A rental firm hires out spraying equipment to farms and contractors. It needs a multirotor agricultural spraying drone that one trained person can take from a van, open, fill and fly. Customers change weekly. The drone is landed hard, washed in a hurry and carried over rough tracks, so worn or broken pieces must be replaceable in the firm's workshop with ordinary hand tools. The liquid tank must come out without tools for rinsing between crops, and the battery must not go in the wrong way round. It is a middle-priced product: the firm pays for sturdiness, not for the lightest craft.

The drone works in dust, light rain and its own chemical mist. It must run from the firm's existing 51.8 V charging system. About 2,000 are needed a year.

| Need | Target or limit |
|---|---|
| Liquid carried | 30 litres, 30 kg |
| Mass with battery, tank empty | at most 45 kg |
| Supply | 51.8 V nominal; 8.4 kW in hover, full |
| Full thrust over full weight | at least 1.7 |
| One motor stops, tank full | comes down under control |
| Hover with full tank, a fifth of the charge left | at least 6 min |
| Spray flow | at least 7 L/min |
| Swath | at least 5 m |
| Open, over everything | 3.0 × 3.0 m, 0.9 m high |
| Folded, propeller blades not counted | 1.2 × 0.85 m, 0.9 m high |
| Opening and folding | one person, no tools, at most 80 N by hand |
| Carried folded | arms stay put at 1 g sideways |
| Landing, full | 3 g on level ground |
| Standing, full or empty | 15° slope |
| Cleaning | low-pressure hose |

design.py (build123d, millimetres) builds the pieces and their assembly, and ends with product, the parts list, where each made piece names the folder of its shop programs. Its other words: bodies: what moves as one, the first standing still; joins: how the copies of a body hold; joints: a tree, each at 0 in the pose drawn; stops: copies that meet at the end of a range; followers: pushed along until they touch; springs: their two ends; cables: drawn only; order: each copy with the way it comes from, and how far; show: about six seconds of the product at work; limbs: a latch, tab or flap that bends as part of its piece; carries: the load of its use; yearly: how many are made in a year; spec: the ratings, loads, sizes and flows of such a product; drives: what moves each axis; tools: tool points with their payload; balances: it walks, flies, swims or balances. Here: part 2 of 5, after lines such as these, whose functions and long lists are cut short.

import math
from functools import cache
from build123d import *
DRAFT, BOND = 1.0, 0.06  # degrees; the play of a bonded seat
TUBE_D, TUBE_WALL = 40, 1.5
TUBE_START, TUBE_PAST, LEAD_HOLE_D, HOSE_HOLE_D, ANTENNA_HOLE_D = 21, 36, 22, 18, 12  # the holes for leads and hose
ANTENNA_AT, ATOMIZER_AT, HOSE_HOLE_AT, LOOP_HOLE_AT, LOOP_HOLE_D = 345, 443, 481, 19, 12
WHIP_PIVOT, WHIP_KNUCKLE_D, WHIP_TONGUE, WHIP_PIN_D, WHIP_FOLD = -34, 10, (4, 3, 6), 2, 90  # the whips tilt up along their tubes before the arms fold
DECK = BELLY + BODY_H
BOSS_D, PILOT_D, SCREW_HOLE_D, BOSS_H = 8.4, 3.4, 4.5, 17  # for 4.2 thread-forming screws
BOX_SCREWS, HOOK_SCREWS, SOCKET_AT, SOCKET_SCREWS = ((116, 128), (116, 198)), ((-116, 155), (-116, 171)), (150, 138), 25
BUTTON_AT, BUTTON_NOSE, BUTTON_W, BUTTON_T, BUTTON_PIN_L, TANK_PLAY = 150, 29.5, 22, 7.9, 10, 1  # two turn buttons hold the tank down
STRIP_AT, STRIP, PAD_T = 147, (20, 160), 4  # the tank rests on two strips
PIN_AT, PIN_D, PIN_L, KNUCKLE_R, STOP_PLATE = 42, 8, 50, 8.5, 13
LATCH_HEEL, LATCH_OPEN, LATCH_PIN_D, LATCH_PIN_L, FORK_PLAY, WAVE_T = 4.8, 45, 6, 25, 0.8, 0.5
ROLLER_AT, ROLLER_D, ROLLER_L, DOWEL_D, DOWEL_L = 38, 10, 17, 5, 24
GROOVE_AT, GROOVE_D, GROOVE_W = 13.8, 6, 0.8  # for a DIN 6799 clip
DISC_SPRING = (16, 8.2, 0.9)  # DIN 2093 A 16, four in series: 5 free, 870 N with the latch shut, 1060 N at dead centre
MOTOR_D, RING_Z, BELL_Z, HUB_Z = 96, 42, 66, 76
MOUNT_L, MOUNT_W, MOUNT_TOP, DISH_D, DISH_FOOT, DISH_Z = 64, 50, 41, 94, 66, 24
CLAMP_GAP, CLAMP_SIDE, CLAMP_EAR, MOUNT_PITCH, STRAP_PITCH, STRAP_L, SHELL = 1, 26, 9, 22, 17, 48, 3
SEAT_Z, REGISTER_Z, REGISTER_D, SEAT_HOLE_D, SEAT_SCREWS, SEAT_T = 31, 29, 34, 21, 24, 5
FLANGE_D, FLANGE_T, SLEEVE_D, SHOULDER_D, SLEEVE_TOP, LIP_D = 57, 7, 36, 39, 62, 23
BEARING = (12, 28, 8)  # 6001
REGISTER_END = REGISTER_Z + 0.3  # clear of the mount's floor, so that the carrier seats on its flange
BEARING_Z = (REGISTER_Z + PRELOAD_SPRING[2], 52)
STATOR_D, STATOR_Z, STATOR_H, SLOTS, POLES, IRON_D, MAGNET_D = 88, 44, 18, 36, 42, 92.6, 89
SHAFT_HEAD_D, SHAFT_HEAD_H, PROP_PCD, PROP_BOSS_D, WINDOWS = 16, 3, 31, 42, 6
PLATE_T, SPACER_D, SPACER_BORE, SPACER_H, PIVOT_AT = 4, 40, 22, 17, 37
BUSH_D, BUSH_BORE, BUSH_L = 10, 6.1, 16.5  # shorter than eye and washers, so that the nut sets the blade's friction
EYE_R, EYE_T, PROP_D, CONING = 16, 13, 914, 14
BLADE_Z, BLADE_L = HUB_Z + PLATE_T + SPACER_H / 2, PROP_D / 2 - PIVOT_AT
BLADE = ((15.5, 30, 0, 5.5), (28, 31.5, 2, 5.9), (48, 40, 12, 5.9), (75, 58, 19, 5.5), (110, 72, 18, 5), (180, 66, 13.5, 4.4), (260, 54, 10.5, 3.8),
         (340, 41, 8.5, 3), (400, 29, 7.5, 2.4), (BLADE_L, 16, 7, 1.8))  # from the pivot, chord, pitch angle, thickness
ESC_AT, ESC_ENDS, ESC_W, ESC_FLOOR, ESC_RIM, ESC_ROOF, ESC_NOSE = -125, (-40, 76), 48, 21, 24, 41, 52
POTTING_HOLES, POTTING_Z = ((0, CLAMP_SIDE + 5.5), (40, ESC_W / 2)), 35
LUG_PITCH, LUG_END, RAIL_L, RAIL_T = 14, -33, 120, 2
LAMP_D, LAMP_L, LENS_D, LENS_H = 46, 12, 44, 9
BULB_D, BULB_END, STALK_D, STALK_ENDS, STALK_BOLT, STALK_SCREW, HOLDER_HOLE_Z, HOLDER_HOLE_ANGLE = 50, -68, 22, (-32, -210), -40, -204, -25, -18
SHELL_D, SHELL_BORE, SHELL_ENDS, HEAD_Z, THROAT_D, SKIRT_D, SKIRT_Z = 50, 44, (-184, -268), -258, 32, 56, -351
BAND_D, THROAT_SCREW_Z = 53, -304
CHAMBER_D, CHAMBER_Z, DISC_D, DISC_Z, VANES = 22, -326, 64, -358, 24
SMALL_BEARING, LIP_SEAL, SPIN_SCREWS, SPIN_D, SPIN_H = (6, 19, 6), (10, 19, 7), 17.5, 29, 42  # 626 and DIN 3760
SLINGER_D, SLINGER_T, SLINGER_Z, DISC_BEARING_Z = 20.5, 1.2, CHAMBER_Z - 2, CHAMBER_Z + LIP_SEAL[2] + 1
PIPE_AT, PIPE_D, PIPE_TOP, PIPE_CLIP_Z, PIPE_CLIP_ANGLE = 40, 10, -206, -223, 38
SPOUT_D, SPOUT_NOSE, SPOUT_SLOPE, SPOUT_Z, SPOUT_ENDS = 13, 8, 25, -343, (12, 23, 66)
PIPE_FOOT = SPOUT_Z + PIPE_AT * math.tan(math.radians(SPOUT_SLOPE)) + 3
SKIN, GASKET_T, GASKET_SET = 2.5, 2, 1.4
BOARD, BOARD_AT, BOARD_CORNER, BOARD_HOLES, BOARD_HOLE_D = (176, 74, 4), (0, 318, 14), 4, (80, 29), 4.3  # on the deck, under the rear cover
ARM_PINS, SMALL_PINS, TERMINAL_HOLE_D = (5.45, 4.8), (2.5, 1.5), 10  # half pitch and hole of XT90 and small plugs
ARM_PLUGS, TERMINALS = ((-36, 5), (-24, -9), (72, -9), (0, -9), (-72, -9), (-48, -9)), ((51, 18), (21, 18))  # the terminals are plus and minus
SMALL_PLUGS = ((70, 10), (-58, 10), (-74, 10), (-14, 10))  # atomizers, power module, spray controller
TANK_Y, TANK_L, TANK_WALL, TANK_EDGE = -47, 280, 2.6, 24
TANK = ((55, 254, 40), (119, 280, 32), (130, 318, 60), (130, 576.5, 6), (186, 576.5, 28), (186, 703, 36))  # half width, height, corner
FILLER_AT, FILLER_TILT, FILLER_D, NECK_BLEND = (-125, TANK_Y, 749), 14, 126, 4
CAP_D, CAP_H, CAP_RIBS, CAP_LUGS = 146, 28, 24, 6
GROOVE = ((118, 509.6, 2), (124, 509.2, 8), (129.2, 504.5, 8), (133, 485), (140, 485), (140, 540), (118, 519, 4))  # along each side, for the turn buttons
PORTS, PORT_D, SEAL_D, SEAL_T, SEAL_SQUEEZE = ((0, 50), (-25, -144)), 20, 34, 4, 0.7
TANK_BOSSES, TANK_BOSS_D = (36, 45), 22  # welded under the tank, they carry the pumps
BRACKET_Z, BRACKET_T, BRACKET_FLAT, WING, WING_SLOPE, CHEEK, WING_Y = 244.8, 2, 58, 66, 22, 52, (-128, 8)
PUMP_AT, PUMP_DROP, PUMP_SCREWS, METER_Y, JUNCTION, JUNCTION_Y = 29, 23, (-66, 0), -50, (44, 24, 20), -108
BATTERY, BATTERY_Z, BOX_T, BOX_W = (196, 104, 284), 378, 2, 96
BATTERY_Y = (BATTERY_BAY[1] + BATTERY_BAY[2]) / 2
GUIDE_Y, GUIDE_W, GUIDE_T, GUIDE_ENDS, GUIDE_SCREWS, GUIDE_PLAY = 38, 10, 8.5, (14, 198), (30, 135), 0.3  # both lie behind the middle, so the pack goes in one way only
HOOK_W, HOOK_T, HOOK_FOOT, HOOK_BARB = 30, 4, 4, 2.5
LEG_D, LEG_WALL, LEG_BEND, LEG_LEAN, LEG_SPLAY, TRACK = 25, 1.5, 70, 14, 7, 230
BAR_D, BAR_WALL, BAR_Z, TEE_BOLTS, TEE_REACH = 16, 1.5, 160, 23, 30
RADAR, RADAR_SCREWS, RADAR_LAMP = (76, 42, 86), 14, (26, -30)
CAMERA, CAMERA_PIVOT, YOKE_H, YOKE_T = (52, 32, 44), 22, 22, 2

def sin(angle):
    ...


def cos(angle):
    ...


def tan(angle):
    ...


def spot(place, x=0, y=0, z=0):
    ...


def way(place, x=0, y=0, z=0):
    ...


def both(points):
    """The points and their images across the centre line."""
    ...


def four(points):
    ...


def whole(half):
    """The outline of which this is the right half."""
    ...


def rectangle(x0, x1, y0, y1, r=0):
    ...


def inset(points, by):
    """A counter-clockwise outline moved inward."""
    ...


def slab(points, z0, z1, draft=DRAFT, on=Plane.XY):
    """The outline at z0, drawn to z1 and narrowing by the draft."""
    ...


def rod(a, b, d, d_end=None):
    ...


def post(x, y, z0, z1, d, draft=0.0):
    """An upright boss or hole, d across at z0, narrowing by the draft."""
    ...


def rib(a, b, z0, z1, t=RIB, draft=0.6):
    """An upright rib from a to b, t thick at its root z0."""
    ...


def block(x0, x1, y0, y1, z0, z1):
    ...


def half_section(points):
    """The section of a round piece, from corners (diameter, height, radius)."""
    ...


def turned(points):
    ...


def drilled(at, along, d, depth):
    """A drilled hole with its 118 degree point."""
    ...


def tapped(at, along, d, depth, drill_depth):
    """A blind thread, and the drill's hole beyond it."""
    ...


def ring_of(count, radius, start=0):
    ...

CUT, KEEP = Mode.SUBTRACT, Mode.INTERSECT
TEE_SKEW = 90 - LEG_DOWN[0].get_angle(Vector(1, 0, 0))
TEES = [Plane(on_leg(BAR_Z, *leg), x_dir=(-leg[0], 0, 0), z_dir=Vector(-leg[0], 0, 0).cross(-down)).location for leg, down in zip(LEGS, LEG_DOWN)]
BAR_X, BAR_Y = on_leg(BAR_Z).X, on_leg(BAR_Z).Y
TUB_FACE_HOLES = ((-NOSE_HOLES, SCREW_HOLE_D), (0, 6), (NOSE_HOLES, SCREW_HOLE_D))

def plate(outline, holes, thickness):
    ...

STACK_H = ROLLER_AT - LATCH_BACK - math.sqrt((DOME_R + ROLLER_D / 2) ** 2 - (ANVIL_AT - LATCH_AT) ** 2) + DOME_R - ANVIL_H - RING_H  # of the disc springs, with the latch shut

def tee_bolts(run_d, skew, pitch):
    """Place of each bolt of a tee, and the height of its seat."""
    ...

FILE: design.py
def tee_half(run_d, skew, pitch):
    """Half of a tee: the run passes the origin near y, and a bar leaves along +x."""
    lean, run, end, r = Rot(0, 0, -skew), pitch + 8, TEE_REACH + 8, run_d / 2 + SHELL
    tips = [spot(lean, x, y) for x, y in ((-r - 1, -run), (r + 2, -run), (r + 2, run), (-r - 1, run))]
    edge = [(p.X, p.Y, 1.5) for p in tips]
    edge[2:2] = [(end - 14, -13, 6), (end, -13, 1.5), (end, 13, 1.5), (end - 14, 13, 6)]
    with BuildPart() as tee:
        add([lean * rod((0, -50, 0), (0, 50, 0), 2 * r), rod((0, 0, 0), (50, 0, 0), BAR_D + 2 * SHELL)])
        add(lean * block(0, 60, -50, 50, 0, SHELL + 0.4))
        add([post(x, y, z, 0, 9.5, -3) for x, y, z in tee_bolts(run_d, skew, pitch)])
        add(slab(edge, 0.4, 20, 1.5), mode=KEEP)
        add([lean * rod((0, -60, 0), (0, 60, 0), run_d), rod((0, 0, 0), (60, 0, 0), BAR_D)], mode=CUT)
        add([post(x, y, 0, 20, SCREW_HOLE_D) for x, y, _ in tee_bolts(run_d, skew, pitch)], mode=CUT)
    return tee.part


def make_leg_tee_a():
    return tee_half(LEG_D, TEE_SKEW, TEE_BOLTS)


def make_leg_tee_b():
    return mirror(make_leg_tee_a(), Plane.XZ)


BAR_TEE = (BAR_D, 0, 12)


def make_bar_tee():
    return tee_half(*BAR_TEE)


def bar_holes(kind):
    """Half the length of a bar along x, and the middle and direction of its bolt holes."""
    if kind == "radar":
        return BAR_Y - BAR_D / 2 - 1, [(Vector(x, 0), Vector(0, 0, 1)) for x in (TEE_REACH - BAR_Y, -RADAR_SCREWS, RADAR_SCREWS, BAR_Y - TEE_REACH)]
    ends = [(Vector(x, 0), way(TEES[2], z=1)) for x in (TEE_REACH - BAR_X, BAR_X - TEE_REACH)]
    return BAR_X - LEG_D / 2 - 2, ends + [(Vector(x, 0), Vector(0, 0, 1)) for x in (-BAR_TEE[2], BAR_TEE[2])]


def bar(kind):
    half, holes = bar_holes(kind)
    with BuildPart() as tube:
        with BuildSketch(Plane.YZ):
            Circle(BAR_D / 2)
            Circle(BAR_D / 2 - BAR_WALL, mode=CUT)
        extrude(amount=half, both=True)
        add([rod(at - along * BAR_D, at + along * BAR_D, SCREW_HOLE_D) for at, along in holes], mode=CUT)
    return tube.part


def make_crossbar():
    return bar("cross")


def make_radar_bar():
    return bar("radar")


def make_radar_clamp():
    top, screws = BAR_D / 2 + SHELL, (-RADAR_SCREWS, RADAR_SCREWS)
    with BuildPart() as clamp:
        add(rod((0, -30, 0), (0, 30, 0), 2 * top - 1))
        add(block(-40, 40, -30, 30, 0, SHELL))
        add([post(0, y, top, 0, 9, -2) for y in screws] + [rib((-24, y), (24, y), 0, top, 3, 1) for y in (*screws, 0)])
        add(slab(rectangle(-20, 20, -RADAR_SCREWS - 6, RADAR_SCREWS + 6, 3), 0.4, 20, 1.5), mode=KEEP)
        add(rod((0, -30, 0), (0, 30, 0), BAR_D), mode=CUT)
        add([post(0, y, 0, top, SCREW_HOLE_D) for y in screws], mode=CUT)
    return clamp.part


# ---- Motor pod: the origin lies on the tube's axis, x runs outward ----

MOUNT_SCREWS, STRAP_SCREWS, CARRIER_SCREWS = [*four([(MOUNT_PITCH, CLAMP_SIDE)]), (0, CLAMP_SIDE), (0, -CLAMP_SIDE)], four([(STRAP_PITCH, CLAMP_SIDE)]), ring_of(4, SEAT_SCREWS, 45)


def tube_room(d=TUBE_D):
    return rod((-80, 0, 0), (90, 0, 0), d)


def mount_room(wall):
    """The inside of the motor mount, which leaves this wall."""
    x, y = MOUNT_L / 2 - wall, MOUNT_W / 2 - wall
    with BuildPart() as room:
        revolve(half_section([(0, DISH_Z + wall), (DISH_FOOT - wall, DISH_Z + wall), (DISH_D - 1.8 * wall, MOUNT_TOP - 2 + wall / 3), (DISH_D - 1.7 * wall, MOUNT_TOP), (0, MOUNT_TOP)]), Axis.Z)
        add(slab(rectangle(-x, x, -y, y, 6 - wall / 2), 36, 12 + wall, 1.5))
        add(tube_room(TUBE_D + 2 * wall + 1), mode=CUT)
    return room.part


def phase_notch():
    return slab(rectangle(-55, -29.5, -8.5, 8.5), 28, MOUNT_TOP, -3)


def make_motor_mount(cast=False):
    stock = 0.5 if cast else 0
    with BuildPart() as mount:
        revolve(half_section([(0, DISH_Z), (DISH_FOOT, DISH_Z), (DISH_D - 0.1, MOUNT_TOP - 2), (DISH_D, MOUNT_TOP), (0, MOUNT_TOP)]), Axis.Z)
        add(slab(rectangle(-MOUNT_L / 2, MOUNT_L / 2, -MOUNT_W / 2, MOUNT_W / 2, 6), 36, CLAMP_GAP))
        add([post(x, y, CLAMP_GAP, 35, 8.6, -0.8) for x, y in MOUNT_SCREWS])
        add(mount_room(SHELL), mode=CUT)
        add([post(0, 0, SEAT_Z + stock, 10, REGISTER_D + 4, -1)] + [Rot(0, 0, a) * slab(rectangle(-SEAT_SCREWS - 6, SEAT_SCREWS + 6, -6, 6, 5.9), SEAT_Z + stock, DISH_Z, -2) for a in (45, 135)])
        add([slab(rectangle(*sorted((u * 7.5, u * SEAT_SCREWS)), *sorted((v * 6, v * (MOUNT_W / 2 - 1.5))), 1), DISH_Z + SHELL, 12, -1.5) for u, v in four([(1, 1)])])
        add([post(x, y, SEAT_Z - SEAT_T, 0, 7.8, -1.5) for x, y in CARRIER_SCREWS], mode=CUT)  # the motor is screwed on from below
        add([tube_room(), phase_notch(), post(0, 0, REGISTER_Z + 3, 0, SEAT_HOLE_D, -1.5), post(0, 0, REGISTER_Z - 3, 0, REGISTER_D - 2, -3)], mode=CUT)
        add(post(0, 0, REGISTER_Z + stock, SEAT_Z + 1, REGISTER_D - 3 * stock, -6 * stock), mode=CUT)
        if not cast:
            add([tapped((x, y, CLAMP_GAP), (0, 0, 1), 4, 9, 12) for x, y in MOUNT_SCREWS], mode=CUT)
            add([post(x, y, SEAT_Z, SEAT_Z - SEAT_T, SCREW_HOLE_D) for x, y in CARRIER_SCREWS], mode=CUT)
    return mount.part


def strap(length, screws, bands, lugs=(), hole=None):
    """The lower half of a clamp on the 40 mm tube."""
    with BuildPart() as strap:
        add(tube_room(TUBE_D + 2 * SHELL))
        add([Pos(x, 0, 0) * Rot(0, 90, 0) * turned([(0, -2), (TUBE_D + 2 * SHELL, -2), (TUBE_D + 13, -1.2), (TUBE_D + 13, 1.2), (TUBE_D + 2 * SHELL, 2), (0, 2)]) for x in bands])
        add(block(-50, 50, -40, 40, -CLAMP_GAP - 3.5, 0))
        add([post(x, y, -CLAMP_EAR, 0, 8.8, -2) for x, y in screws] + [post(x, 0, LUG_END, -15, 7.6, -2) for x in lugs])
        add(slab(rectangle(-length / 2, length / 2, -CLAMP_SIDE - 5.6, CLAMP_SIDE + 5.6, 4), -CLAMP_GAP, -40), mode=KEEP)
        add(tube_room(), mode=CUT)
        add([post(x, y, -12, 0, SCREW_HOLE_D) for x, y in screws] + [post(x, 0, LUG_END, LUG_END + 11, 2.9, 0.6) for x in lugs], mode=CUT)
        if hole:
            add(post(hole, 0, -TUBE_D / 2 - 1, 3 - TUBE_D / 2, LOOP_HOLE_D - 0.08, 0.5))  # enters the tube and keeps the motor upright
            add(post(hole, 0, -15, -30, LOOP_HOLE_D - 3.5), mode=CUT)
    return strap.part


def make_mount_strap():
    return strap(MOUNT_L, MOUNT_SCREWS, (-MOUNT_PITCH / 2, MOUNT_PITCH / 2), hole=LOOP_HOLE_AT)


def make_controller_strap():
    return strap(STRAP_L, STRAP_SCREWS, (-5, 5), lugs=(-LUG_PITCH, LUG_PITCH))


def make_stalk_strap():
    return strap(STRAP_L, STRAP_SCREWS, (-7, 7))


def rail_flat():
    x0 = -LUG_PITCH - 7
    return rectangle(x0, x0 + RAIL_L, -9, 9, 6), [(x, 0, 4) for x in (-LUG_PITCH, LUG_PITCH, 45, 70, 90)]


def make_nozzle_rail():
    return plate(*rail_flat(), RAIL_T)


PRESS_D, SLIP_D = BEARING[1] - 0.02, BEARING[1] + 0.01  # the upper bearing is pressed in, and the lower one slides on its spring
CARRIER = [(SLIP_D, REGISTER_END), (REGISTER_D - 0.65, REGISTER_END), (REGISTER_D - 0.05, REGISTER_END + 0.3), (REGISTER_D - 0.05, SEAT_Z), (FLANGE_D, SEAT_Z), (FLANGE_D, SEAT_Z + FLANGE_T),
           (SHOULDER_D, SEAT_Z + FLANGE_T), (SHOULDER_D, STATOR_Z), (SLEEVE_D - BOND, STATOR_Z), (SLEEVE_D - BOND, SLEEVE_TOP - 0.6), (SLEEVE_D - BOND - 1.2, SLEEVE_TOP),
           (LIP_D, SLEEVE_TOP), (LIP_D, BEARING_Z[1] + BEARING[2]), (PRESS_D, BEARING_Z[1] + BEARING[2]), (PRESS_D, BEARING_Z[1]), (SLIP_D, BEARING_Z[1] - 1)]


def make_stator_carrier():
    with BuildPart() as carrier:
        revolve(half_section(CARRIER), Axis.Z)
        with Locations((0, 0, REGISTER_END)):
            Cone(SLIP_D / 2 + 0.3, SLIP_D / 2, 0.3, align=(Align.CENTER, Align.CENTER, Align.MIN), mode=CUT)
        with Locations((0, 0, SEAT_Z + FLANGE_T)), Locations(*CARRIER_SCREWS):
            Hole(2, FLANGE_T)  # M4
    return carrier.part


INNER_SPACER = (16, BEARING[0] + 0.2, BEARING_Z[1] - BEARING_Z[0] - BEARING[2])


def sleeve(outside, bore, length):
    with BuildPart() as sleeve:
        with BuildSketch():
            Circle(outside / 2)
            Circle(bore / 2, mode=CUT)
        extrude(amount=length)
    return sleeve.part


def make_inner_spacer():
    return sleeve(*INNER_SPACER)


SHAFT_END, BELL_FOOT, BELL_SPIGOT, BELL_TOP = BEARING_Z[0] + 0.4, BEARING_Z[1] + BEARING[2], BELL_Z - 3, BELL_Z + 4
SHAFT = [(BEARING[0] - 1.01, SHAFT_END), (BEARING[0] - 0.01, SHAFT_END + 0.5), (BEARING[0] - 0.01, BELL_FOOT), (BEARING[0] + 0.03, BELL_FOOT + 0.3), (BEARING[0] + 0.03, HUB_Z),
         (SHAFT_HEAD_D, HUB_Z), (SHAFT_HEAD_D, HUB_Z + SHAFT_HEAD_H - 0.5), (SHAFT_HEAD_D - 1, HUB_Z + SHAFT_HEAD_H)]


def make_motor_shaft():
    with BuildPart() as shaft:
        revolve(half_section([(0, SHAFT_END), *SHAFT, (0, HUB_Z + SHAFT_HEAD_H)]), Axis.Z)
        add(tapped((0, 0, SHAFT_END), (0, 0, 1), 5, 12, 15), mode=CUT)
    return shaft.part


PROP_SCREWS = ring_of(4, PROP_PCD / 2, 45)
RING_SEAT = [(IRON_D - BOND - 0.6, BELL_SPIGOT), (IRON_D - BOND, BELL_SPIGOT + 0.3), (IRON_D - BOND, BELL_Z), (MOTOR_D, BELL_Z)]


def bell_windows(down_to):
    window = [(25, -8.5, 3), (39, -16, 3), (41.5, 0, 30), (39, 16, 3), (25, 8.5, 3)]
    return [Rot(0, 0, 360 * k / WINDOWS) * slab(window, BELL_TOP, down_to, 4) for k in range(WINDOWS)]


def make_bell(cast=False):
    s = 0.5 if cast else 0
    rim = [(IRON_D + 1, BELL_SPIGOT), (IRON_D + 1.2, BELL_Z - s), (MOTOR_D + 0.8, BELL_Z - s), (MOTOR_D + 1, BELL_TOP - 1.5), (MOTOR_D - 2, BELL_TOP)] if cast else \
        [*RING_SEAT, (MOTOR_D, BELL_TOP - 1), (MOTOR_D - 2, BELL_TOP)]
    bore = [(BEARING[0] - 1.4, HUB_Z + s), (BEARING[0] - 2.4, BELL_FOOT - s)] if cast else [(BEARING[0], HUB_Z), (BEARING[0], BELL_FOOT)]
    with BuildPart() as bell:
        revolve(half_section([(16.4 - s / 5, BELL_FOOT - s), (17, BELL_SPIGOT), (20, BELL_SPIGOT + 1), (21, HUB_Z - 7), (36, HUB_Z - 7), (41, BELL_Z + 0.5), (IRON_D - 5.6, BELL_Z + 0.5), (IRON_D - 5, BELL_SPIGOT), *rim,
                              (PROP_BOSS_D + 2, BELL_TOP), (PROP_BOSS_D, BELL_TOP + 1), (PROP_BOSS_D - 0.4 - s / 12, HUB_Z + s), *bore]), Axis.Z)
        add(bell_windows(BELL_Z), mode=CUT)
        if not cast:
            add([post(x, y, BELL_Z, HUB_Z, 4) for x, y in PROP_SCREWS], mode=CUT)
    return bell.part


def hub_flat():
    end, half = PIVOT_AT + 12, SPACER_D / 2 + 4.5
    outline = whole([(14, -half, 20), (end, -8, 9), (end, 8, 9), (14, half, 20)])
    return outline, [(0, 0, SHAFT_HEAD_D + 0.2), *((x, y, SCREW_HOLE_D) for x, y in PROP_SCREWS), (-PIVOT_AT, 0, 6.2), (PIVOT_AT, 0, 6.2)]


def make_hub_plate():
    return plate(*hub_flat(), PLATE_T)


def make_hub_spacer():
    with BuildPart() as spacer:
        add(sleeve(SPACER_D, SPACER_BORE, SPACER_H))
        with Locations((0, 0, SPACER_H)), Locations(*PROP_SCREWS):
            Hole(SCREW_HOLE_D / 2)
    return spacer.part


def make_blade_bush():
    return sleeve(BUSH_D, BUSH_BORE, BUSH_L)


def blade_stations(count=21):
    """Place, chord, pitch and thickness at even steps, on smooth curves through the table."""
    rates = [[(v - u) / (b[0] - a[0]) for u, v in zip(a, b)] for a, b in zip(BLADE, BLADE[1:])]
    slopes = [rates[0], *([2 * p * q / (p + q) if p * q > 0 else 0 for p, q in zip(a, b)] for a, b in zip(rates, rates[1:])), rates[-1]]
    for i in range(count):
        x = BLADE[0][0] + (BLADE_L - BLADE[0][0]) * i / (count - 1)
        k = max(j for j in range(len(BLADE) - 1) if BLADE[j][0] <= x + 1e-9)
        h = BLADE[k + 1][0] - BLADE[k][0]
        t = (x - BLADE[k][0]) / h
        yield [(1 + 2 * t) * (1 - t) ** 2 * a + t * (1 - t) ** 2 * h * p + t * t * (3 - 2 * t) * b + t * t * (t - 1) * h * q for a, b, p, q in zip(BLADE[k], BLADE[k + 1], slopes[k], slopes[k + 1])]


def on_blade(station, u, off=0.0):
    """The point u of the chord behind the leading edge, this far above the camber line."""
    x, chord, pitch, _ = station
    shaped = min(pitch / 7, 1) if x < 100 else 1
    y, z = chord * (0.5 - 0.14 * shaped - u), 0.13 * shaped * chord * (u * (1 - u) - 0.2)
    return Vector(x, y * cos(pitch), y * sin(pitch) + z + off + CONING * (x / BLADE_L) ** 2)


def aerofoil(station):
    turns = [360 * k / 20 for k in range(20)]
    points = [on_blade(station, (1 - cos(t)) / 2, station[3] / 2 * sin(t) * (0.96 + 0.28 * cos(t))) for t in turns[5:] + turns[:5]]
    return Wire([Edge.make_spline(points, periodic=True, parameters=list(range(21)))])


@cache
def make_left_blade():
    """Turns counter-clockwise, seen from above."""
    outline = [(-EYE_R, -EYE_R, EYE_R - 1.4), (EYE_R + 1, -EYE_R, 4), (EYE_R + 1, EYE_R, 4), (-EYE_R, EYE_R, EYE_R - 1.4)]
    with BuildPart() as eye:
        add([slab(outline, 0, side * EYE_T / 2, 2) for side in (1, -1)])
        for side in (1, -1):  # a groove in each face keeps the wall even
            add(slab(inset(outline, 2.5), side * EYE_T / 2, side * 2.1, 1.5) - post(0, 0, side * EYE_T / 2, 0, BUSH_D + 9.6, -1.5), mode=CUT)
        Cylinder(BUSH_D / 2 + 0.05, EYE_T, mode=CUT)
    with BuildPart() as blade:
        add(Solid.make_loft([aerofoil(station) for station in blade_stations()]))
        add(eye.part)
    return blade.part


def make_right_blade():
    return mirror(make_left_blade(), Plane.XZ)


def controller_outline(end):
    (x0, _), y, ear = ESC_ENDS, ESC_W / 2, CLAMP_SIDE + 5.5
    half = [(x0, -y + 3, 5), (-STRAP_PITCH - 12, -y, 6), (-STRAP_PITCH - 5, -ear, 5), (STRAP_PITCH + 5, -ear, 5), (STRAP_PITCH + 12, -y, 6), (end, -y, 5)]
    return [*half, *((x, -y, r) for x, y, r in reversed(half))]


def make_controller_base():
    half = STRAP_L / 2 - 1
    with BuildPart() as base:
        add(slab(controller_outline(ESC_ENDS[1]), ESC_RIM, ESC_FLOOR))
        add([post(x, y, CLAMP_GAP, ESC_FLOOR + 1, 9.2, -0.8) for x, y in STRAP_SCREWS])
        add([rib((x, -CLAMP_SIDE), (x, CLAMP_SIDE), ESC_FLOOR + 1, CLAMP_GAP + 2, 3) for x in (-STRAP_PITCH, STRAP_PITCH)])
        add([rib((-STRAP_PITCH, y), (STRAP_PITCH, y), ESC_FLOOR + 1, CLAMP_GAP + 1, 2.6) for y in (-CLAMP_SIDE, CLAMP_SIDE)])
        add(rib((60, -14), (60, 14), ESC_FLOOR + 1, 15, 3))
        add(tube_room(), mode=CUT)
        add(post(0, 0, ESC_FLOOR, 14.5, LEAD_HOLE_D - 0.2, 0.6))  # lines the hole for the leads
        add([post(x, y, ESC_RIM, 0, SCREW_HOLE_D - 0.2, -0.6) for x, y in STRAP_SCREWS] + [post(0, 0, ESC_RIM, 14, LEAD_HOLE_D - 3.8, -0.6)], mode=CUT)
    return base.part


def case_body(wall):
    nose = rectangle(40, ESC_ENDS[1], -ESC_W / 2 + 3, ESC_W / 2 - 3, 5)
    with BuildPart() as case:
        add(slab(inset(controller_outline(ESC_NOSE), wall), ESC_RIM, ESC_ROOF - wall, 3))
        add(Pos(ESC_ENDS[0] + 1.4 * wall, 0, ESC_ROOF - 8) * Rot(0, -45, 0) * block(-10, 30, -40, 40, 0, 20), mode=CUT)
        add(slab(inset(nose, wall), ESC_RIM, ESC_ROOF - 3 - wall, 3))
    return case.part


def case_notch():
    return slab(rectangle(66, 84, -9, 9), ESC_RIM, ESC_RIM + 10.5, 3)


def potting_holes():
    """The driver is potted through these; screws shut them."""
    return [Pos(x, side * y, ESC_RIM) * Rot(side * 3, 0, 0) * Pos(0, 0, POTTING_Z - ESC_RIM) * Rot(-side * 90, 0, 0) for x, y in POTTING_HOLES for side in (1, -1)]


def make_controller_case(cast=False):
    with BuildPart() as case:
        add(case_body(0))
        add([rib((ESC_ENDS[0] + 10, y), (ESC_NOSE - 4, y), ESC_ROOF - 1, ESC_ROOF + 3, 2.6, 5) for y in (-18, -12, -6, 0, 6, 12, 18)])  # cooling fins
        add([case_body(2.4), case_notch()], mode=CUT)
        ears = [slab(rectangle(*sorted((x * 0.76, x * 2)), *sorted((y * 0.84, y * 2)), 3), ESC_RIM, ESC_ROOF, -2) for x, y in STRAP_SCREWS]
        add([ear & case_body(1) for ear in ears])
        if not cast:
            add([tapped((x, y, ESC_RIM), (0, 0, 1), 4, 9, 12) for x, y in STRAP_SCREWS] + [at * post(0, 0, 1, -3, 3) for at in potting_holes()], mode=CUT)
    return case.part


def make_lamp_cup():
    bore = TUBE_D - 2 * TUBE_WALL
    with BuildPart() as cup:
        revolve(half_section([(9, 0), (bore - 4.3, 0), (bore - 4, -7), (bore - 1, -7), (bore - 0.25, -6.4), (bore - 0.1, 0), (LAMP_D, 0), (LAMP_D - 0.5, LAMP_L), (LAMP_D - 4.6, LAMP_L), (LAMP_D - 5, SKIN), (9, SKIN)]), Axis.Z)
    return cup.part


def make_lens():
    r, t = LENS_D / 2, 2
    with BuildPart() as lens:
        with BuildSketch(Plane.XZ):
            with BuildLine():
                Polyline((r - 2 * t, 2.6), (r - 2 * t + 0.15, -3), (r - 1.5, -3), (r - 1.4, 0), (r, 0), (r - 0.1, 3.4))
                TangentArc((0, LENS_H), (r - 0.1, 3.4), tangent=(1, 0))
                Line((0, LENS_H), (0, LENS_H - t))
                TangentArc((0, LENS_H - t), (r - 2 * t, 2.6), tangent=(1, 0))
            make_face()
        revolve(axis=Axis.Z)
    return lens.part


# ---- Atomizer: the origin lies on the tube's axis, the feed pipe stands at +x ----

def bulb(wall):
    d = BULB_D - 2 * wall
    return turned([(0, -CLAMP_GAP), (d, -CLAMP_GAP), (d - 1.7, -53, 16 - wall), (STALK_D + 12 - 0.8 * wall, BULB_END + 1.1 * wall), (0, BULB_END + 1.1 * wall)])


def make_stalk_holder(moulded=False):
    with BuildPart() as ribs:
        add([rib((x, -BULB_D / 2), (x, BULB_D / 2), BULB_END + 2, STALK_ENDS[0] - 1, 2.8) for x in (-4.5, 4.5)])
        add(bulb(1), mode=KEEP)
    with BuildPart() as holder:
        add(bulb(0))
        add(slab(rectangle(-STRAP_L / 2 - 2, STRAP_L / 2 + 2, -CLAMP_SIDE - 5.6, CLAMP_SIDE + 5.6, 4), -CLAMP_GAP, -CLAMP_GAP - 4))
        add(bulb(SHELL), mode=CUT)
        add([post(0, 0, STALK_ENDS[0], BULB_END + 2, STALK_D + 5.5, -0.6), ribs.part])
        add([tube_room()] + [post(x, y, -6, 0, SCREW_HOLE_D) for x, y in STRAP_SCREWS], mode=CUT)
        add(post(0, 0, STALK_ENDS[0], BULB_END, STALK_D - 0.6, 0.6) if moulded else post(0, 0, STALK_ENDS[0], BULB_END, STALK_D), mode=CUT)
        if not moulded:
            add([rod((0, -30, STALK_BOLT), (0, 30, STALK_BOLT), SCREW_HOLE_D), radial(HOLDER_HOLE_ANGLE, BULB_D / 2, HOLDER_HOLE_Z) * post(0, 0, -7, 5, 7)], mode=CUT)
    return holder.part


def make_stalk():
    with BuildPart() as stalk:
        add(Pos(0, 0, STALK_ENDS[1]) * sleeve(STALK_D, STALK_D - 2 * TUBE_WALL, STALK_ENDS[0] - STALK_ENDS[1]))
        add([rod((0, -15, z), (0, 15, z), SCREW_HOLE_D) for z in (STALK_BOLT, STALK_SCREW)], mode=CUT)
    return stalk.part


HOUSING = [(STALK_D + 0.1, SHELL_ENDS[0]), (THROAT_D - 1, SHELL_ENDS[0]), (THROAT_D, SHELL_ENDS[0] - 0.5), (THROAT_D, -191), (SHELL_D, -197), (SHELL_D, HEAD_Z + 4), (BAND_D, HEAD_Z), (BAND_D, SHELL_ENDS[1]),
           (SHELL_BORE, SHELL_ENDS[1]), (SHELL_BORE, STALK_ENDS[1] - 3), (16, STALK_ENDS[1] - 3), (16, STALK_ENDS[1]), (STALK_D + 0.1, STALK_ENDS[1])]
BAND_Z, BAND_SCREWS = (SHELL_ENDS[1] + HEAD_Z) / 2, (60, 180, 300)


def radial(angle, r, z):
    """A place on a round wall, with z pointing out of it."""
    return Rot(0, 0, angle) * Pos(r, 0, z) * Rot(0, 90, 0)


def housing_holes():
    """Place, diameter, depth, and whether it is tapped."""
    r = SHELL_D / 2
    return [(radial(a, r, STALK_SCREW), 4, 15.5, True) for a in (90, 270)] + [(radial(a, r, PIPE_CLIP_Z), 3, 5, True) for a in (-PIPE_CLIP_ANGLE, PIPE_CLIP_ANGLE)] + \
           [(radial(a, BAND_D / 2, BAND_Z), 3.4, 6, False) for a in BAND_SCREWS]


def make_atomizer_housing():
    with BuildPart() as housing:
        revolve(half_section(HOUSING), Axis.Z)
        add([at * post(0, 0, 1, -depth, d) for at, d, depth, _ in housing_holes()], mode=CUT)
    return housing.part


SEAT_TOP = DISC_BEARING_Z + SMALL_BEARING[2]
NECK = [(16, HEAD_Z), (SHELL_BORE - 1.1, HEAD_Z), (SHELL_BORE - 0.1, HEAD_Z - 0.5), (SHELL_BORE - 0.1, SHELL_ENDS[1]), (SHELL_D, SHELL_ENDS[1]), (SHELL_D, -274), (THROAT_D, -288),
        (THROAT_D, SKIRT_Z + 6), (SKIRT_D, SKIRT_Z + 2), (SKIRT_D, SKIRT_Z), (CHAMBER_D, SKIRT_Z), (CHAMBER_D, CHAMBER_Z), (SMALL_BEARING[1] + 1, CHAMBER_Z), (SMALL_BEARING[1], CHAMBER_Z + 0.8), (SMALL_BEARING[1], SEAT_TOP), (16, SEAT_TOP)]
SPOUT = Pos(0, 0, SPOUT_Z) * Rot(0, 90 - SPOUT_SLOPE, 0)
THROAT_HOLES = [radial(a, THROAT_D / 2, THROAT_SCREW_Z) for a in (90, 270)]  # opened to see whether the seal leaks


def make_atomizer_neck():
    with BuildPart() as neck:
        revolve(half_section(NECK), Axis.Z)
        add([tapped((x, y, HEAD_Z), (0, 0, -1), 3, 7, 9) for x, y in ring_of(3, SPIN_SCREWS)], mode=CUT)
        add([radial(a, SHELL_BORE / 2, BAND_Z) * tapped((0, 0, 0), (0, 0, -1), 3, 7, 9) for a in BAND_SCREWS], mode=CUT)
        add([SPOUT * post(0, 0, 8, 22, SPOUT_NOSE), *(at * post(0, 0, 1, -10, 3) for at in THROAT_HOLES)], mode=CUT)
    return neck.part


SLINGER = [(LIP_SEAL[0] - 1, DISC_BEARING_Z), (LIP_SEAL[0], DISC_BEARING_Z - 1), (LIP_SEAL[0], SLINGER_Z + SLINGER_T), (SLINGER_D, SLINGER_Z + SLINGER_T), (SLINGER_D, SLINGER_Z)]


def make_slinger():  # the seal runs on its sleeve, and its rim throws the splash off
    with BuildPart() as slinger:
        revolve(half_section([(SMALL_BEARING[0], DISC_BEARING_Z), *SLINGER, (SMALL_BEARING[0], SLINGER_Z)]), Axis.Z)
    return slinger.part


def make_disc():
    """A dish with vanes that lead the liquid to its rim; z = 0 is its underside."""
    top = SLINGER_Z - DISC_Z
    with BuildPart() as disc:
        revolve(half_section([(0, 0), (DISC_D - 14, 0), (DISC_D - 0.1, 3), (DISC_D, 4.5), (DISC_D - 14.6, 2), (16, 2), (11.6, 4.5), (10.6, top - 2), (9.6, top), (0, top)]), Axis.Z)
        add([Rot(0, 0, 360 * k / VANES) * slab([(15, 1), (DISC_D / 2 - 7, 1), (DISC_D / 2 - 1, 3.6), (DISC_D / 2 - 1.2, 5.2), (16, 4)], -0.6, 0.6, 0, Plane.XZ) for k in range(VANES)])
        add(post(0, 0, 0, 7, SMALL_BEARING[0] + 0.05) - block(2.52, 4, -4, 4, 0, 7), mode=CUT)  # a flat drives it
        add(post(0, 0, 7, top, SMALL_BEARING[0] + 0.1, -0.6), mode=CUT)
    return disc.part


def make_spout():
    start, step, end = SPOUT_ENDS
    with BuildPart() as spout:
        revolve(half_section([(0, start), (SPOUT_NOSE - 0.65, start), (SPOUT_NOSE - 0.05, start + 0.3), (SPOUT_NOSE - 0.05, step), (SPOUT_D - 1, step), (SPOUT_D, step + 0.5), (SPOUT_D, end - 1), (SPOUT_D - 2, end), (0, end)]), Axis.Z)
        add(drilled((0, 0, start), (0, 0, 1), 4, 35), mode=CUT)
        add(SPOUT.inverse() * drilled((PIPE_AT, 0, PIPE_FOOT + 10), (0, 0, -1), PIPE_D, 10), mode=CUT)
    return spout.part


def make_feed_pipe():
    return sleeve(PIPE_D, PIPE_D - 4, PIPE_TOP - PIPE_FOOT)


def make_pipe_clip(moulded=False):
    r, h = SHELL_D / 2, 5
    with BuildPart() as half:
        add(post(0, 0, 0, h, SHELL_D + 6, DRAFT))
        add(slab([(5, 0), (40, -48), (40, 48)], 0, h), mode=KEEP)
        add([rib((r + 1, 0), (PIPE_AT, 0), 0, h, 3, DRAFT), post(PIPE_AT, 0, 0, h, PIPE_D + 5, DRAFT)])
        add([post(0, 0, 0, h, SHELL_D, -DRAFT), post(PIPE_AT, 0, 0, h, PIPE_D + 0.1, -DRAFT)], mode=CUT)
    with BuildPart() as clip:
        add(half.part)
        mirror(about=Plane.XY)
        if not moulded:
            add([radial(a, r, 0) * post(0, 0, -1, 4, 3.4) for a in (-PIPE_CLIP_ANGLE, PIPE_CLIP_ANGLE)], mode=CUT)
    return clip.part


# ---- Tank, and the bent sheets ----

FILLER = Pos(*FILLER_AT) * Rot(0, -FILLER_TILT, 0)  # the tank's own origin: the middle of its mouth


@cache
def tank_body(wall):
    side = inset(whole(TANK), wall)
    with BuildPart() as tank:
        add([slab(side, -TANK_Y, -TANK_Y + end * (TANK_L / 2 - wall), DRAFT, Plane.XZ) for end in (1, -1)])
        ends = tank.faces().sort_by(Axis.Y)
        fillet(ends[0].edges() + ends[-1].edges(), TANK_EDGE - wall)
        grooves = [slab(inset(GROOVE, -wall), 0, end * TANK_L / 2, -DRAFT, Plane.XZ) for end in (1, -1)]
        add([Pos(0, TANK_Y) * Rot(0, 0, turn) * groove for groove in grooves for turn in (0, 180)], mode=CUT)
        add(FILLER * post(0, 0, wall, -95, FILLER_D - 2 * wall))
        neck = max(tank.faces().filter_by(GeomType.CYLINDER), key=lambda face: face.center().Z)
        fillet([edge for edge in neck.edges() if edge.geom_type != GeomType.LINE and (FILLER.inverse() * edge).center().Z < -10], NECK_BLEND + wall)
    return FILLER.inverse() * tank.part


def make_tank():
    with BuildPart() as tank:
        add(tank_body(0))
        add(tank_body(TANK_WALL), mode=CUT)
        add([FILLER.inverse() * post(x, y, TANK[0][1] - 2, TANK[0][1] + 8, PORT_D + 0.5) for x, y in PORTS], mode=CUT)
    return tank.part

BOSS_TOP = Pos(0, 0, TANK[0][1] + TANK_BOSSES[1] * tan(DRAFT) - BRACKET_Z - BRACKET_T / 2) * Rot(DRAFT, 0, 0)  # slopes as the tank's floor does
BRACKET_SCREWS = [(x, TANK_Y + y) for x, y in four([TANK_BOSSES])]


def make_tank_boss():
    with BuildPart() as boss:
        add([post(0, 0, 0, BOSS_TOP.position.Z - 1, 12, -3), BOSS_TOP * post(0, 0, 0, -2.5, TANK_BOSS_D, 1.6)])
        add(post(0, 0, 0, 12, 6.06, 0.5), mode=CUT)  # M5 heat-set insert
    return boss.part


def make_tank_button():
    x = BUTTON_NOSE
    outline = rectangle(-x, x, -BUTTON_W / 2, BUTTON_W / 2, 6)
    with BuildPart() as button:
        add(slab(outline, 0, -BUTTON_T))
        add(slab(inset(outline, 3), 0, 3.5 - BUTTON_T, 2) - post(0, 0, 0, -BUTTON_T, 11, -2) - rib((-x, 0), (x, 0), -BUTTON_T, 0, 3.5, 2), mode=CUT)
        add(post(0, 0, 0, -BUTTON_T, LATCH_PIN_D + 0.2), mode=CUT)
    return button.part


SEAL_SET, STRAINER_T = 1.6, 1.5  # a seal of 2 under the strainer's rim, and one over it
CAP_SEAT = 2 * SEAL_SET + STRAINER_T


def make_filler_cap():
    top, foot, d = CAP_SEAT + 3, CAP_SEAT + 3 - CAP_H, CAP_D - 4
    with BuildPart() as cap:
        revolve(half_section([(12, CAP_SEAT), (FILLER_D - 0.2, CAP_SEAT), (FILLER_D - 0.1, CAP_SEAT - 3), (FILLER_D + 0.3, foot + 1), (FILLER_D + 4, foot + 1), (FILLER_D + 4.8, CAP_SEAT), (d - 5.6, CAP_SEAT), (d - 4.4, foot),
                              (CAP_D + 1, foot), (CAP_D + 0.8, foot + 2.5), (d, foot + 3), (d - 1, top + 2, 1.5), (d - 8, top + 2), (d - 10, top), (12, top)]), Axis.Z)
        add([Rot(0, 0, 360 * k / CAP_RIBS) * slab(rectangle(d / 2 - 1.8, CAP_D / 2, -1.6, 1.6, 0.8), foot + 1, top - 2.5) for k in range(CAP_RIBS)])  # grip
        add([Rot(0, 0, 360 * k / CAP_LUGS) * slab(rectangle(d / 2 - 1.8, CAP_D / 2 + 4, -2.2, 2.2, 1.5), foot, top - 1) for k in range(CAP_LUGS)])
    return cap.part


CAP_SEAL = (FILLER_D - 1, FILLER_D - 9, 2)


def make_cap_seal():
    return sleeve(*CAP_SEAL)


def make_port_seal():
    return sleeve(SEAL_D, PORT_D, SEAL_T)


def bent(middle, t, y0, y1):
    """Sheet along this middle line (x, z), bent at one thickness inside, from y0 to y1."""
    at = [Vector(*p) for p in middle]
    ways = [(b - a).normalized() for a, b in zip(at, at[1:])]
    sides = {1: [], -1: []}
    for k, p in enumerate(at):
        a, b = ways[max(k - 1, 0)], ways[min(k, len(ways) - 1)]
        out = Vector(0, 0, 1).cross(a + b) / (1 + a.dot(b))
        for side in sides:
            q = p + out * (side * t / 2)
            sides[side].append((q.X, q.Y, 0 if a == b else t if side * a.cross(b).Z > 0 else 2 * t))
    return slab(sides[-1] + sides[1][::-1], -y1, -y0, 0, Plane.XZ)


WING_TIP = (BRACKET_FLAT + WING * cos(WING_SLOPE), WING * sin(WING_SLOPE))
BRACKET = [(-WING_TIP[0], WING_TIP[1] - CHEEK), (-WING_TIP[0], WING_TIP[1]), (-BRACKET_FLAT, 0), (BRACKET_FLAT, 0), WING_TIP, (WING_TIP[0], WING_TIP[1] - CHEEK)]
WINGS = [Pos(side * BRACKET_FLAT, METER_Y, 0) * Rot(0, -side * WING_SLOPE, 0) * Pos(side * PUMP_AT, 0, -BRACKET_T / 2) for side in (1, -1)]
CHEEK_CUT, UNIT_SCREW = (26, 38), 16
METER_SCREWS = [(0, METER_Y - UNIT_SCREW), (0, METER_Y + UNIT_SCREW), *both([(UNIT_SCREW, JUNCTION_Y)])]  # of the flow meter and the junction box


def make_pump_bracket():
    (y0, y1), (back, high), low = WING_Y, CHEEK_CUT, BRACKET[0][1]
    with BuildPart() as bracket:
        add(bent(BRACKET, BRACKET_T, y0, y1))
        add([slab([(y, low), (y + inward * back, low), (y, low + high)], -130, 130, 0, Plane.YZ) - block(-110, 110, -200, 200, -60, 60) for y, inward in ((y0, 1), (y1, -1))], mode=CUT)
        add([post(x, y, -2, 2, 5.5) for x, y in BRACKET_SCREWS] + [post(x, y, -2, 2, 3.4) for x, y in METER_SCREWS], mode=CUT)
        add([wing * post(0, y, -1, 3, SCREW_HOLE_D) for wing in WINGS for y in PUMP_SCREWS], mode=CUT)
    return bracket.part


BOX_X, BOX_H, BOX_LIP, BOX_FOOT = BATTERY[0] / 2 + 1 + BOX_T / 2, DECK + 2 * BOX_T + PAD_T - BATTERY_Z, 126, 72
CHEEK_LINE = [(BOX_FOOT, 0), (BOX_X, 0), (BOX_X, BOX_H), (BOX_LIP, BOX_H)]
BOX_WINDOWS = [rectangle(-30, 30, z0, z1, 8) for z0, z1 in ((28, 78), (94, 144))]
FLOOR_SCREWS, BATTERY_PADS = (83, 14), (78, 36)
LIP_HOLES, GUIDE_HOLES = [*BOX_SCREWS, *((-x, y) for x, y in HOOK_SCREWS)], both([(GUIDE_Y, z) for z in GUIDE_SCREWS])


def make_battery_cheek():
    with BuildPart() as cheek:
        add(bent(CHEEK_LINE, BOX_T, -BOX_W / 2, BOX_W / 2))
        add([slab(window, 0, BOX_LIP, 0, Plane.YZ) for window in BOX_WINDOWS], mode=CUT)
        add([post(x, y - BATTERY_Y, BOX_H - 2, BOX_H + 2, SCREW_HOLE_D) for x, y in LIP_HOLES] + [post(FLOOR_SCREWS[0], side * FLOOR_SCREWS[1], -2, 2, SCREW_HOLE_D) for side in (1, -1)], mode=CUT)
        add([rod((BOX_X - 2, y, z), (BOX_X + 2, y, z), 3.7) for y, z in GUIDE_HOLES], mode=CUT)
    return cheek.part


def make_battery_guide():
    (foot, tip), y = GUIDE_ENDS, GUIDE_W / 2
    with BuildPart() as guide:
        add(slab([(foot, -y, 1), (tip - 25, -y, 20), (tip, -1.2, 0.8), (tip, 1.2, 0.8), (tip - 25, y, 20), (foot, y, 1)], 0, GUIDE_T, 0.5))
        add(slab([(tip - 25, GUIDE_T), (tip + 1, 3), (tip + 1, GUIDE_T)], -y, y, 0, Plane.XZ), mode=CUT)
        add(slab([(foot + 3, -2), (tip - 25, -2), (tip - 14, -1), (tip - 14, 1), (tip - 25, 2), (foot + 3, 2)], 0, GUIDE_T - 4, 2).cut(*(post(x, 0, 0, GUIDE_T, 8, -2) for x in GUIDE_SCREWS)), mode=CUT)
        add([post(x, 0, 0, GUIDE_T, 2.9, 0.6) for x in GUIDE_SCREWS], mode=CUT)
    return guide.part


HOOK = Pos(-BATTERY[0] / 2, BATTERY_Y, DECK + BOX_T) * Rot(90, 0, 0)  # x toward the pack, y up
HOOK_H, HOOK_HEEL = BATTERY_Z + BATTERY[2] + 0.05 - DECK - BOX_T, BATTERY[0] / 2 - BOX_LIP
HOOK_HOLES = [spot(HOOK.inverse(), x, y, DECK + BOX_T) for x, y in HOOK_SCREWS]


def make_battery_hook(moulded=False):
    """It snaps over the top of the pack, beside the handle."""
    side = [(HOOK_HEEL, 0), (-0.5, 0, 8), (-0.5, HOOK_H), (HOOK_BARB, HOOK_H), (HOOK_BARB, HOOK_H + 2), (-7, HOOK_H + 22, 1), (-10, HOOK_H + 21, 1), (0.3 - HOOK_T, HOOK_H + 5, 6), (-1 - HOOK_T, HOOK_FOOT, 5), (HOOK_HEEL, HOOK_FOOT)]
    with BuildPart() as hook:
        add([slab(side, 0, end * HOOK_W / 2, 0.5) for end in (1, -1)])
        if not moulded:
            add([rod(at, at + (0, HOOK_FOOT, 0), SCREW_HOLE_D) for at in HOOK_HOLES], mode=CUT)
    return hook.part


def floor_flat():
    return rectangle(4 - BOX_X, BOX_X - 4, -BOX_W / 2, BOX_W / 2, 4), [(x, y, SCREW_HOLE_D) for x, y in four([FLOOR_SCREWS])] + [(0, 0, 50)]


def make_battery_floor():
    return plate(*floor_flat(), BOX_T)


YOKE_X = CAMERA[0] / 2 + YOKE_T / 2
YOKE = [(-YOKE_X, CAMERA_PIVOT + 8), (-YOKE_X, YOKE_T / 2), (YOKE_X, YOKE_T / 2), (YOKE_X, CAMERA_PIVOT + 8)]


def make_camera_yoke():
    with BuildPart() as yoke:
        add(bent(YOKE, YOKE_T, -YOKE_H / 2, YOKE_H / 2))
        add([post(x, 0, 0, YOKE_T, d) for x, d in TUB_FACE_HOLES] + [rod((-40, 0, CAMERA_PIVOT), (40, 0, CAMERA_PIVOT), 3.4)], mode=CUT)
    return yoke.part


def make_power_board():
    x, y = BOARD[0] / 2, BOARD[1] / 2
    pins = [(at[0] + side * ARM_PINS[0], at[1], ARM_PINS[1]) for at in ARM_PLUGS for side in (1, -1)] + [(*at, TERMINAL_HOLE_D) for at in TERMINALS]
    pins += [(at[0] + dx, at[1] + dy, SMALL_PINS[1]) for at in SMALL_PLUGS for dx, dy in four([SMALL_PINS[:1] * 2])]
    return plate(rectangle(-x, x, -y, y, BOARD_CORNER), [(*at, BOARD_HOLE_D) for at in four([BOARD_HOLES])] + pins, BOARD[2])


# ---- Bought parts ----

HEADS = {"ISO4762": {3: (5.5, 3), 4: (7, 4), 5: (8.5, 5), 6: (10, 6)}, "ISO7380": {3: (5.7, 1.65), 4: (7.6, 2.2), 5: (9.5, 2.75), 6: (10.5, 3.3), 8: (14, 4.4)}, "TAPPING": {3.5: (6.6, 2.9), 4.2: (8, 3.5)}}
NUTS = {4: (7, 3.2, 5), 5: (8, 4.7, 6.2), 6: (10, 5.2, 7)}


def hexagon(across, z0, z1):
    return slab(ring_of(6, across / 2 / cos(30)), z0, z1, 0)


@cache
def screw(name):
    kind, size = name.split()
    d, length = map(float, size.lstrip("M").split("x"))
    head, high = HEADS[kind][d]
    crown = {"ISO4762": [(head, 0.9 * high), (0.9 * head, high)], "ISO7380": [(head, 0.15 * high), (0.9 * head, 0.4 * high), (0.66 * head, 0.78 * high), (0.4 * head, high)], "TAPPING": [(head, 0.58 * high), (0.66 * head, high)]}[kind]
    tip = [(0.2 * d, -length), (d, 0.8 * d - length)] if kind == "TAPPING" else [(0.78 * d, -length), (d, 0.12 * d - length)]
    with BuildPart() as screw:
        revolve(half_section([(0, -length), *tip, (d, 0), (head, 0), *crown, (0, high)]), Axis.Z)
        add(hexagon((0.8 if kind == "ISO4762" else 0.6) * d, 0.45 * high, high), mode=CUT)
    return screw.part


@cache
def nut(d, size=None):
    across, flats, high = size or NUTS[d]
    with BuildPart() as nut:
        add(hexagon(across, 0, flats))
        if high > flats:
            add(rod((0, 0, flats), (0, 0, high), 0.94 * across, 0.8 * across))
        add(post(0, 0, 0, high, d), mode=CUT)
    return nut.part


def made_of(solids, less=()):
    with BuildPart() as unit:
        add(solids)
        if less:
            add(less, mode=CUT)
    return unit.part


def box_of(size, z0=0, r=2):
    return slab(rectangle(-size[0] / 2, size[0] / 2, -size[1] / 2, size[1] / 2, r), z0, z0 + size[2], 0)


def shoulder_screw(d, length, head, high, thread, tail):  # ISO 7379
    return made_of([turned([(0, high), (head, high), (head, 0), (d - 0.04, 0), (d - 0.04, -length), (thread, -length), (thread, -length - tail), (0, -length - tail)])], [hexagon(d / 2, high - 3, high)])


def make_friction_pin():  # ISO 8752, as squeezed by its bore
    return made_of([turned([(5, 0), (PIN_D - 0.6, 0), (PIN_D + 0.04, -1.5), (PIN_D + 0.04, 1.5 - PIN_L), (PIN_D - 0.6, -PIN_L), (5, -PIN_L)])], [block(-0.3, 0.3, 0, PIN_D, -PIN_L, 0)])


def make_dowel():
    return made_of([turned([(0, 0), (DOWEL_D - 1, 0), (DOWEL_D, 0.5), (DOWEL_D, DOWEL_L - 0.5), (DOWEL_D - 1, DOWEL_L), (0, DOWEL_L)])])


def make_disc_springs():
    (d, bore, t), h = DISC_SPRING, STACK_H / 4
    return made_of([turned([(d, 0), (d, t), (bore + 1, h), (d, 2 * h - t), (d, 2 * h + t), (bore + 1, 3 * h), (d, 4 * h - t), (d, 4 * h), (bore, 3 * h + t), (bore, 3 * h - t), (d - 1, 2 * h), (bore, h + t), (bore, h - t)])])


def make_e_clip():
    return made_of([sleeve(12, GROOVE_D, 0.7)], [block(0, 7, -2.6, 2.6, 0, 1)])


def make_stator():
    r, top = STATOR_D / 2, STATOR_Z + STATOR_H
    tooth = block(27, r - 2.5, -2.1, 2.1, STATOR_Z - 3.5, top + 3.5) + block(r - 3, r - 0.1, -2.8, 2.8, STATOR_Z, top)
    return made_of([Pos(0, 0, STATOR_Z) * sleeve(56, SLEEVE_D, STATOR_H)] + [Rot(0, 0, 360 * k / SLOTS) * tooth for k in range(SLOTS)])


def make_magnet_ring():
    magnet = block(MAGNET_D / 2, IRON_D / 2 + 0.2, -2.6, 2.6, RING_Z + 1.5, BELL_SPIGOT - 0.5)
    return made_of([Pos(0, 0, RING_Z) * sleeve(MOTOR_D, IRON_D, BELL_Z - RING_Z)] + [Rot(0, 0, 360 * k / POLES) * magnet for k in range(POLES)])


DRIVER_Z = 33


def make_driver():
    transistors = [block(x, x + 10, y, y + 12, DRIVER_Z + 1.6, ESC_ROOF - 2.4) for x in (-26, -14, -2, 10, 22, 34) for y in (-16, 4)]
    capacitors = [rod((18, y, DRIVER_Z - 3.9), (44, y, DRIVER_Z - 3.9), 8) for y in (-13, 13)] + [rod((-34, y, DRIVER_Z - 3.9), (-13, y, DRIVER_Z - 3.9), 8) for y in (-9, 0, 9)]
    return made_of([block(-32, 48, -18, 18, DRIVER_Z, DRIVER_Z + 1.6), block(42, 48, -8, 8, 28.5, DRIVER_Z)] + transistors + capacitors)


def make_lamp_board():
    return made_of([post(0, 0, SKIN, SKIN + 1.6, 34)] + [post(x, y, SKIN + 1.6, SKIN + 4, 5) for x, y in ring_of(4, 9)])


def whip_pin():
    return rod((0, -WHIP_TONGUE[1], WHIP_PIVOT), (0, WHIP_TONGUE[1], WHIP_PIVOT), WHIP_PIN_D)


def make_antenna_clip():
    """The wall and the roof of its slot stop the whip."""
    d, (w, t, length) = WHIP_KNUCKLE_D, WHIP_TONGUE
    boss = turned([(0, -15), (16, -15), (15, -26), (d, -30), (d, WHIP_PIVOT - d / 2, 4.5), (0, WHIP_PIVOT - d / 2)])
    slot = block(-d, w / 2, -t / 2, t / 2, WHIP_PIVOT - length, WHIP_PIVOT + w / 2) - whip_pin()
    return made_of([rod((-3, 0, 0), (3, 0, 0), TUBE_D + 3), boss], [rod((-9, 0, 0), (9, 0, 0), TUBE_D), post(0, 0, -15, -25, 8), slot])


def make_rod_antenna():
    w, t, length = WHIP_TONGUE
    top = WHIP_PIVOT - length
    tongue = [block(-w / 2, w / 2, -t / 2, t / 2, top, WHIP_PIVOT), rod((0, -t / 2, WHIP_PIVOT), (0, t / 2, WHIP_PIVOT), w)]
    return made_of([turned([(0, top), (8, top), (7.6, -204), (9, -205), (9, -209), (0, -210)]), *tongue], [whip_pin()])


def make_rtk_antenna():
    return made_of([turned([(0, -11), (8, -11), (8, 0), (35, 0), (34, 10), (29, 64, 5), (0, 64)])])


def make_spin_motor():
    return made_of([turned([(7, HEAD_Z), (42, HEAD_Z), (42, HEAD_Z + 2.5), (SPIN_D, HEAD_Z + 2.5), (SPIN_D, HEAD_Z + SPIN_H), (0, HEAD_Z + SPIN_H), (0, HEAD_Z + 30), (15, HEAD_Z + 30), (15, HEAD_Z + 5), (7, HEAD_Z + 5)])],
                   [post(x, y, HEAD_Z, HEAD_Z + 3, 3.4) for x, y in ring_of(3, SPIN_SCREWS)])


def make_spin_rotor():
    d = SMALL_BEARING[0]
    shaft = turned([(0, DISC_Z - 8), (5, DISC_Z - 8), (5, DISC_Z + 1), (d - 0.03, DISC_Z + 1), (d - 0.03, DISC_BEARING_Z - 0.5), (d, DISC_BEARING_Z), (d, SEAT_TOP), (6.9, SEAT_TOP), (6.9, HEAD_Z + 5.1), (14, HEAD_Z + 5.1), (14, HEAD_Z + 29.9), (0, HEAD_Z + 29.9)])
    return made_of([shaft], [block(2.5, 4, -4, 4, DISC_Z, DISC_Z + 11)])


def make_lip_seal():
    bore, d, h = LIP_SEAL
    return made_of([turned([(d - 2.4, 0), (d, 0), (d, h), (bore + 1.5, h), (bore + 1.5, 3.5), (bore - 0.2, 2), (bore + 1.2, 0.8), (bore + 3.6, 0.8), (bore + 3.6, h - 1.5), (d - 2.4, h - 1.5)])])


def make_drip_valve():
    return made_of([turned([(PIPE_D - 0.08, -10), (14, -10), (14, 2), (16, 3), (16, 9), (13, 10), (8, 10), (8, 5), (5, 5), (5, 0), (PIPE_D - 0.08, 0)])])


def make_strainer():
    return made_of([turned([(0, -49), (96, -49), (FILLER_D - 12, STRAINER_T), (FILLER_D - 1, STRAINER_T), (FILLER_D - 1, 0), (FILLER_D - 10, 0), (98, -50), (0, -50)])], [post(x, y, -51, -48, 14) for x, y in ring_of(8, 30)])


def make_vent():
    return made_of([turned([(3, -6), (13, -6), (13.2, -3), (12, -3), (12, 0), (20, 0), (19, 3), (3, 3)])])


PORT_Z = TANK[0][1] + abs(PORTS[0][1] - TANK_Y) * tan(DRAFT)  # the tank's underside at its ports
PORT_HEAD, PORT_NUT, PORT_END = PORT_Z + TANK_WALL + SEAL_T - SEAL_SQUEEZE, PORT_Z - SEAL_T + SEAL_SQUEEZE, PORT_Z - 22


def make_outlet():
    return made_of([turned([(12, PORT_END), (PORT_D, PORT_END), (PORT_D, PORT_HEAD), (SEAL_D, PORT_HEAD), (SEAL_D, PORT_HEAD + 3), (12, PORT_HEAD + 3)])], [hexagon(14, PORT_HEAD - 4, PORT_HEAD + 3)])


def make_level_switch():
    z = PORT_HEAD
    return made_of([turned([(0, PORT_END + 6), (PORT_D, PORT_END + 6), (PORT_D, z), (SEAL_D, z), (SEAL_D, z + 3), (8, z + 3), (8, z + 6), (24, z + 6), (24, z + 26), (8, z + 26), (8, z + 40), (0, z + 40)]), hexagon(27, z + 3, z + 5.5)])


SUCTION_Z, SUCTION_D, HOSE_D, PUSH_IN, FILTER_PORT, METER_PORTS, PUMP_PORT, PUMP_OUTLET = 220, 10, 8, 10, 38, (26, 30), 30, 34  # the hoses are pushed into collets


def port(mouth, along, length):
    """The boss of a push-in port for the suction hose, and its socket and bore."""
    mouth, along = Vector(mouth), Vector(along)
    return rod(mouth, mouth + along * length, SUCTION_D + 5), rod(mouth, mouth + along * PUSH_IN, SUCTION_D) + rod(mouth, mouth + along * length, 7)


FILTER_SEAL, FILTER_SEAT = (18, 12, 2), PORT_END - SEAL_SET  # the union nut draws the seat against the outlet's end


def make_filter():
    top, (boss, bore) = PORT_END + 9, port((0, -FILTER_PORT, SUCTION_Z), (0, 1, 0), FILTER_PORT)
    bowl = turned([(0, 196), (52, 196, 22), (52, top - 8), (26, top - 6), (0, top - 6)])
    room = turned([(0, 200), (45, 200, 19), (45, FILTER_SEAT - SHELL), (FILTER_SEAL[1], FILTER_SEAT - SHELL), (FILTER_SEAL[1], FILTER_SEAT), (PORT_D, FILTER_SEAT), (PORT_D, top), (0, top)])
    return made_of([bowl, hexagon(28, top - 7, top), boss], [room, bore])


def make_flow_meter():
    top, (x, y) = BRACKET_Z - BRACKET_T / 2, METER_PORTS
    bosses, bores = zip(port((0, y, SUCTION_Z), (0, -1, 0), y), *(port((side * x, 0, SUCTION_Z), (-side, 0, 0), x) for side in (1, -1)))
    return made_of([box_of((36, 42, top - SUCTION_Z + 9), SUCTION_Z - 9, 5), *bosses], [*bores, *(post(0, end * UNIT_SCREW, top, top - 8, 3) for end in (1, -1))])


def make_junction_box():
    return made_of([box_of(JUNCTION, -JUNCTION[2], 3)], [post(side * UNIT_SCREW, 0, 0, -8, 3) for side in (1, -1)])


def make_right_pump():
    z = -PUMP_DROP
    head, (boss, bore) = slab(rectangle(-19, 19, z - 22, -2, 10), -22, 22, 0, Plane.XZ), port((-PUMP_PORT, 0, z - 6), (1, 0, 0), 15)
    body = [head, rod((0, -22, z), (0, -88, z), 40), block(-8, 8, -74, 10, -9, 0), boss, rod((0, 20, z - 6), (0, PUMP_OUTLET, z - 6), HOSE_D)]
    return made_of(body, [bore, rod((0, -30, z), (0, -80, z), 24), rod((0, -12, z), (0, -88, z), 6.1), rod((0, -4, z), (0, -14, z), 18)] + [post(0, y, 0, -8, 4) for y in PUMP_SCREWS])
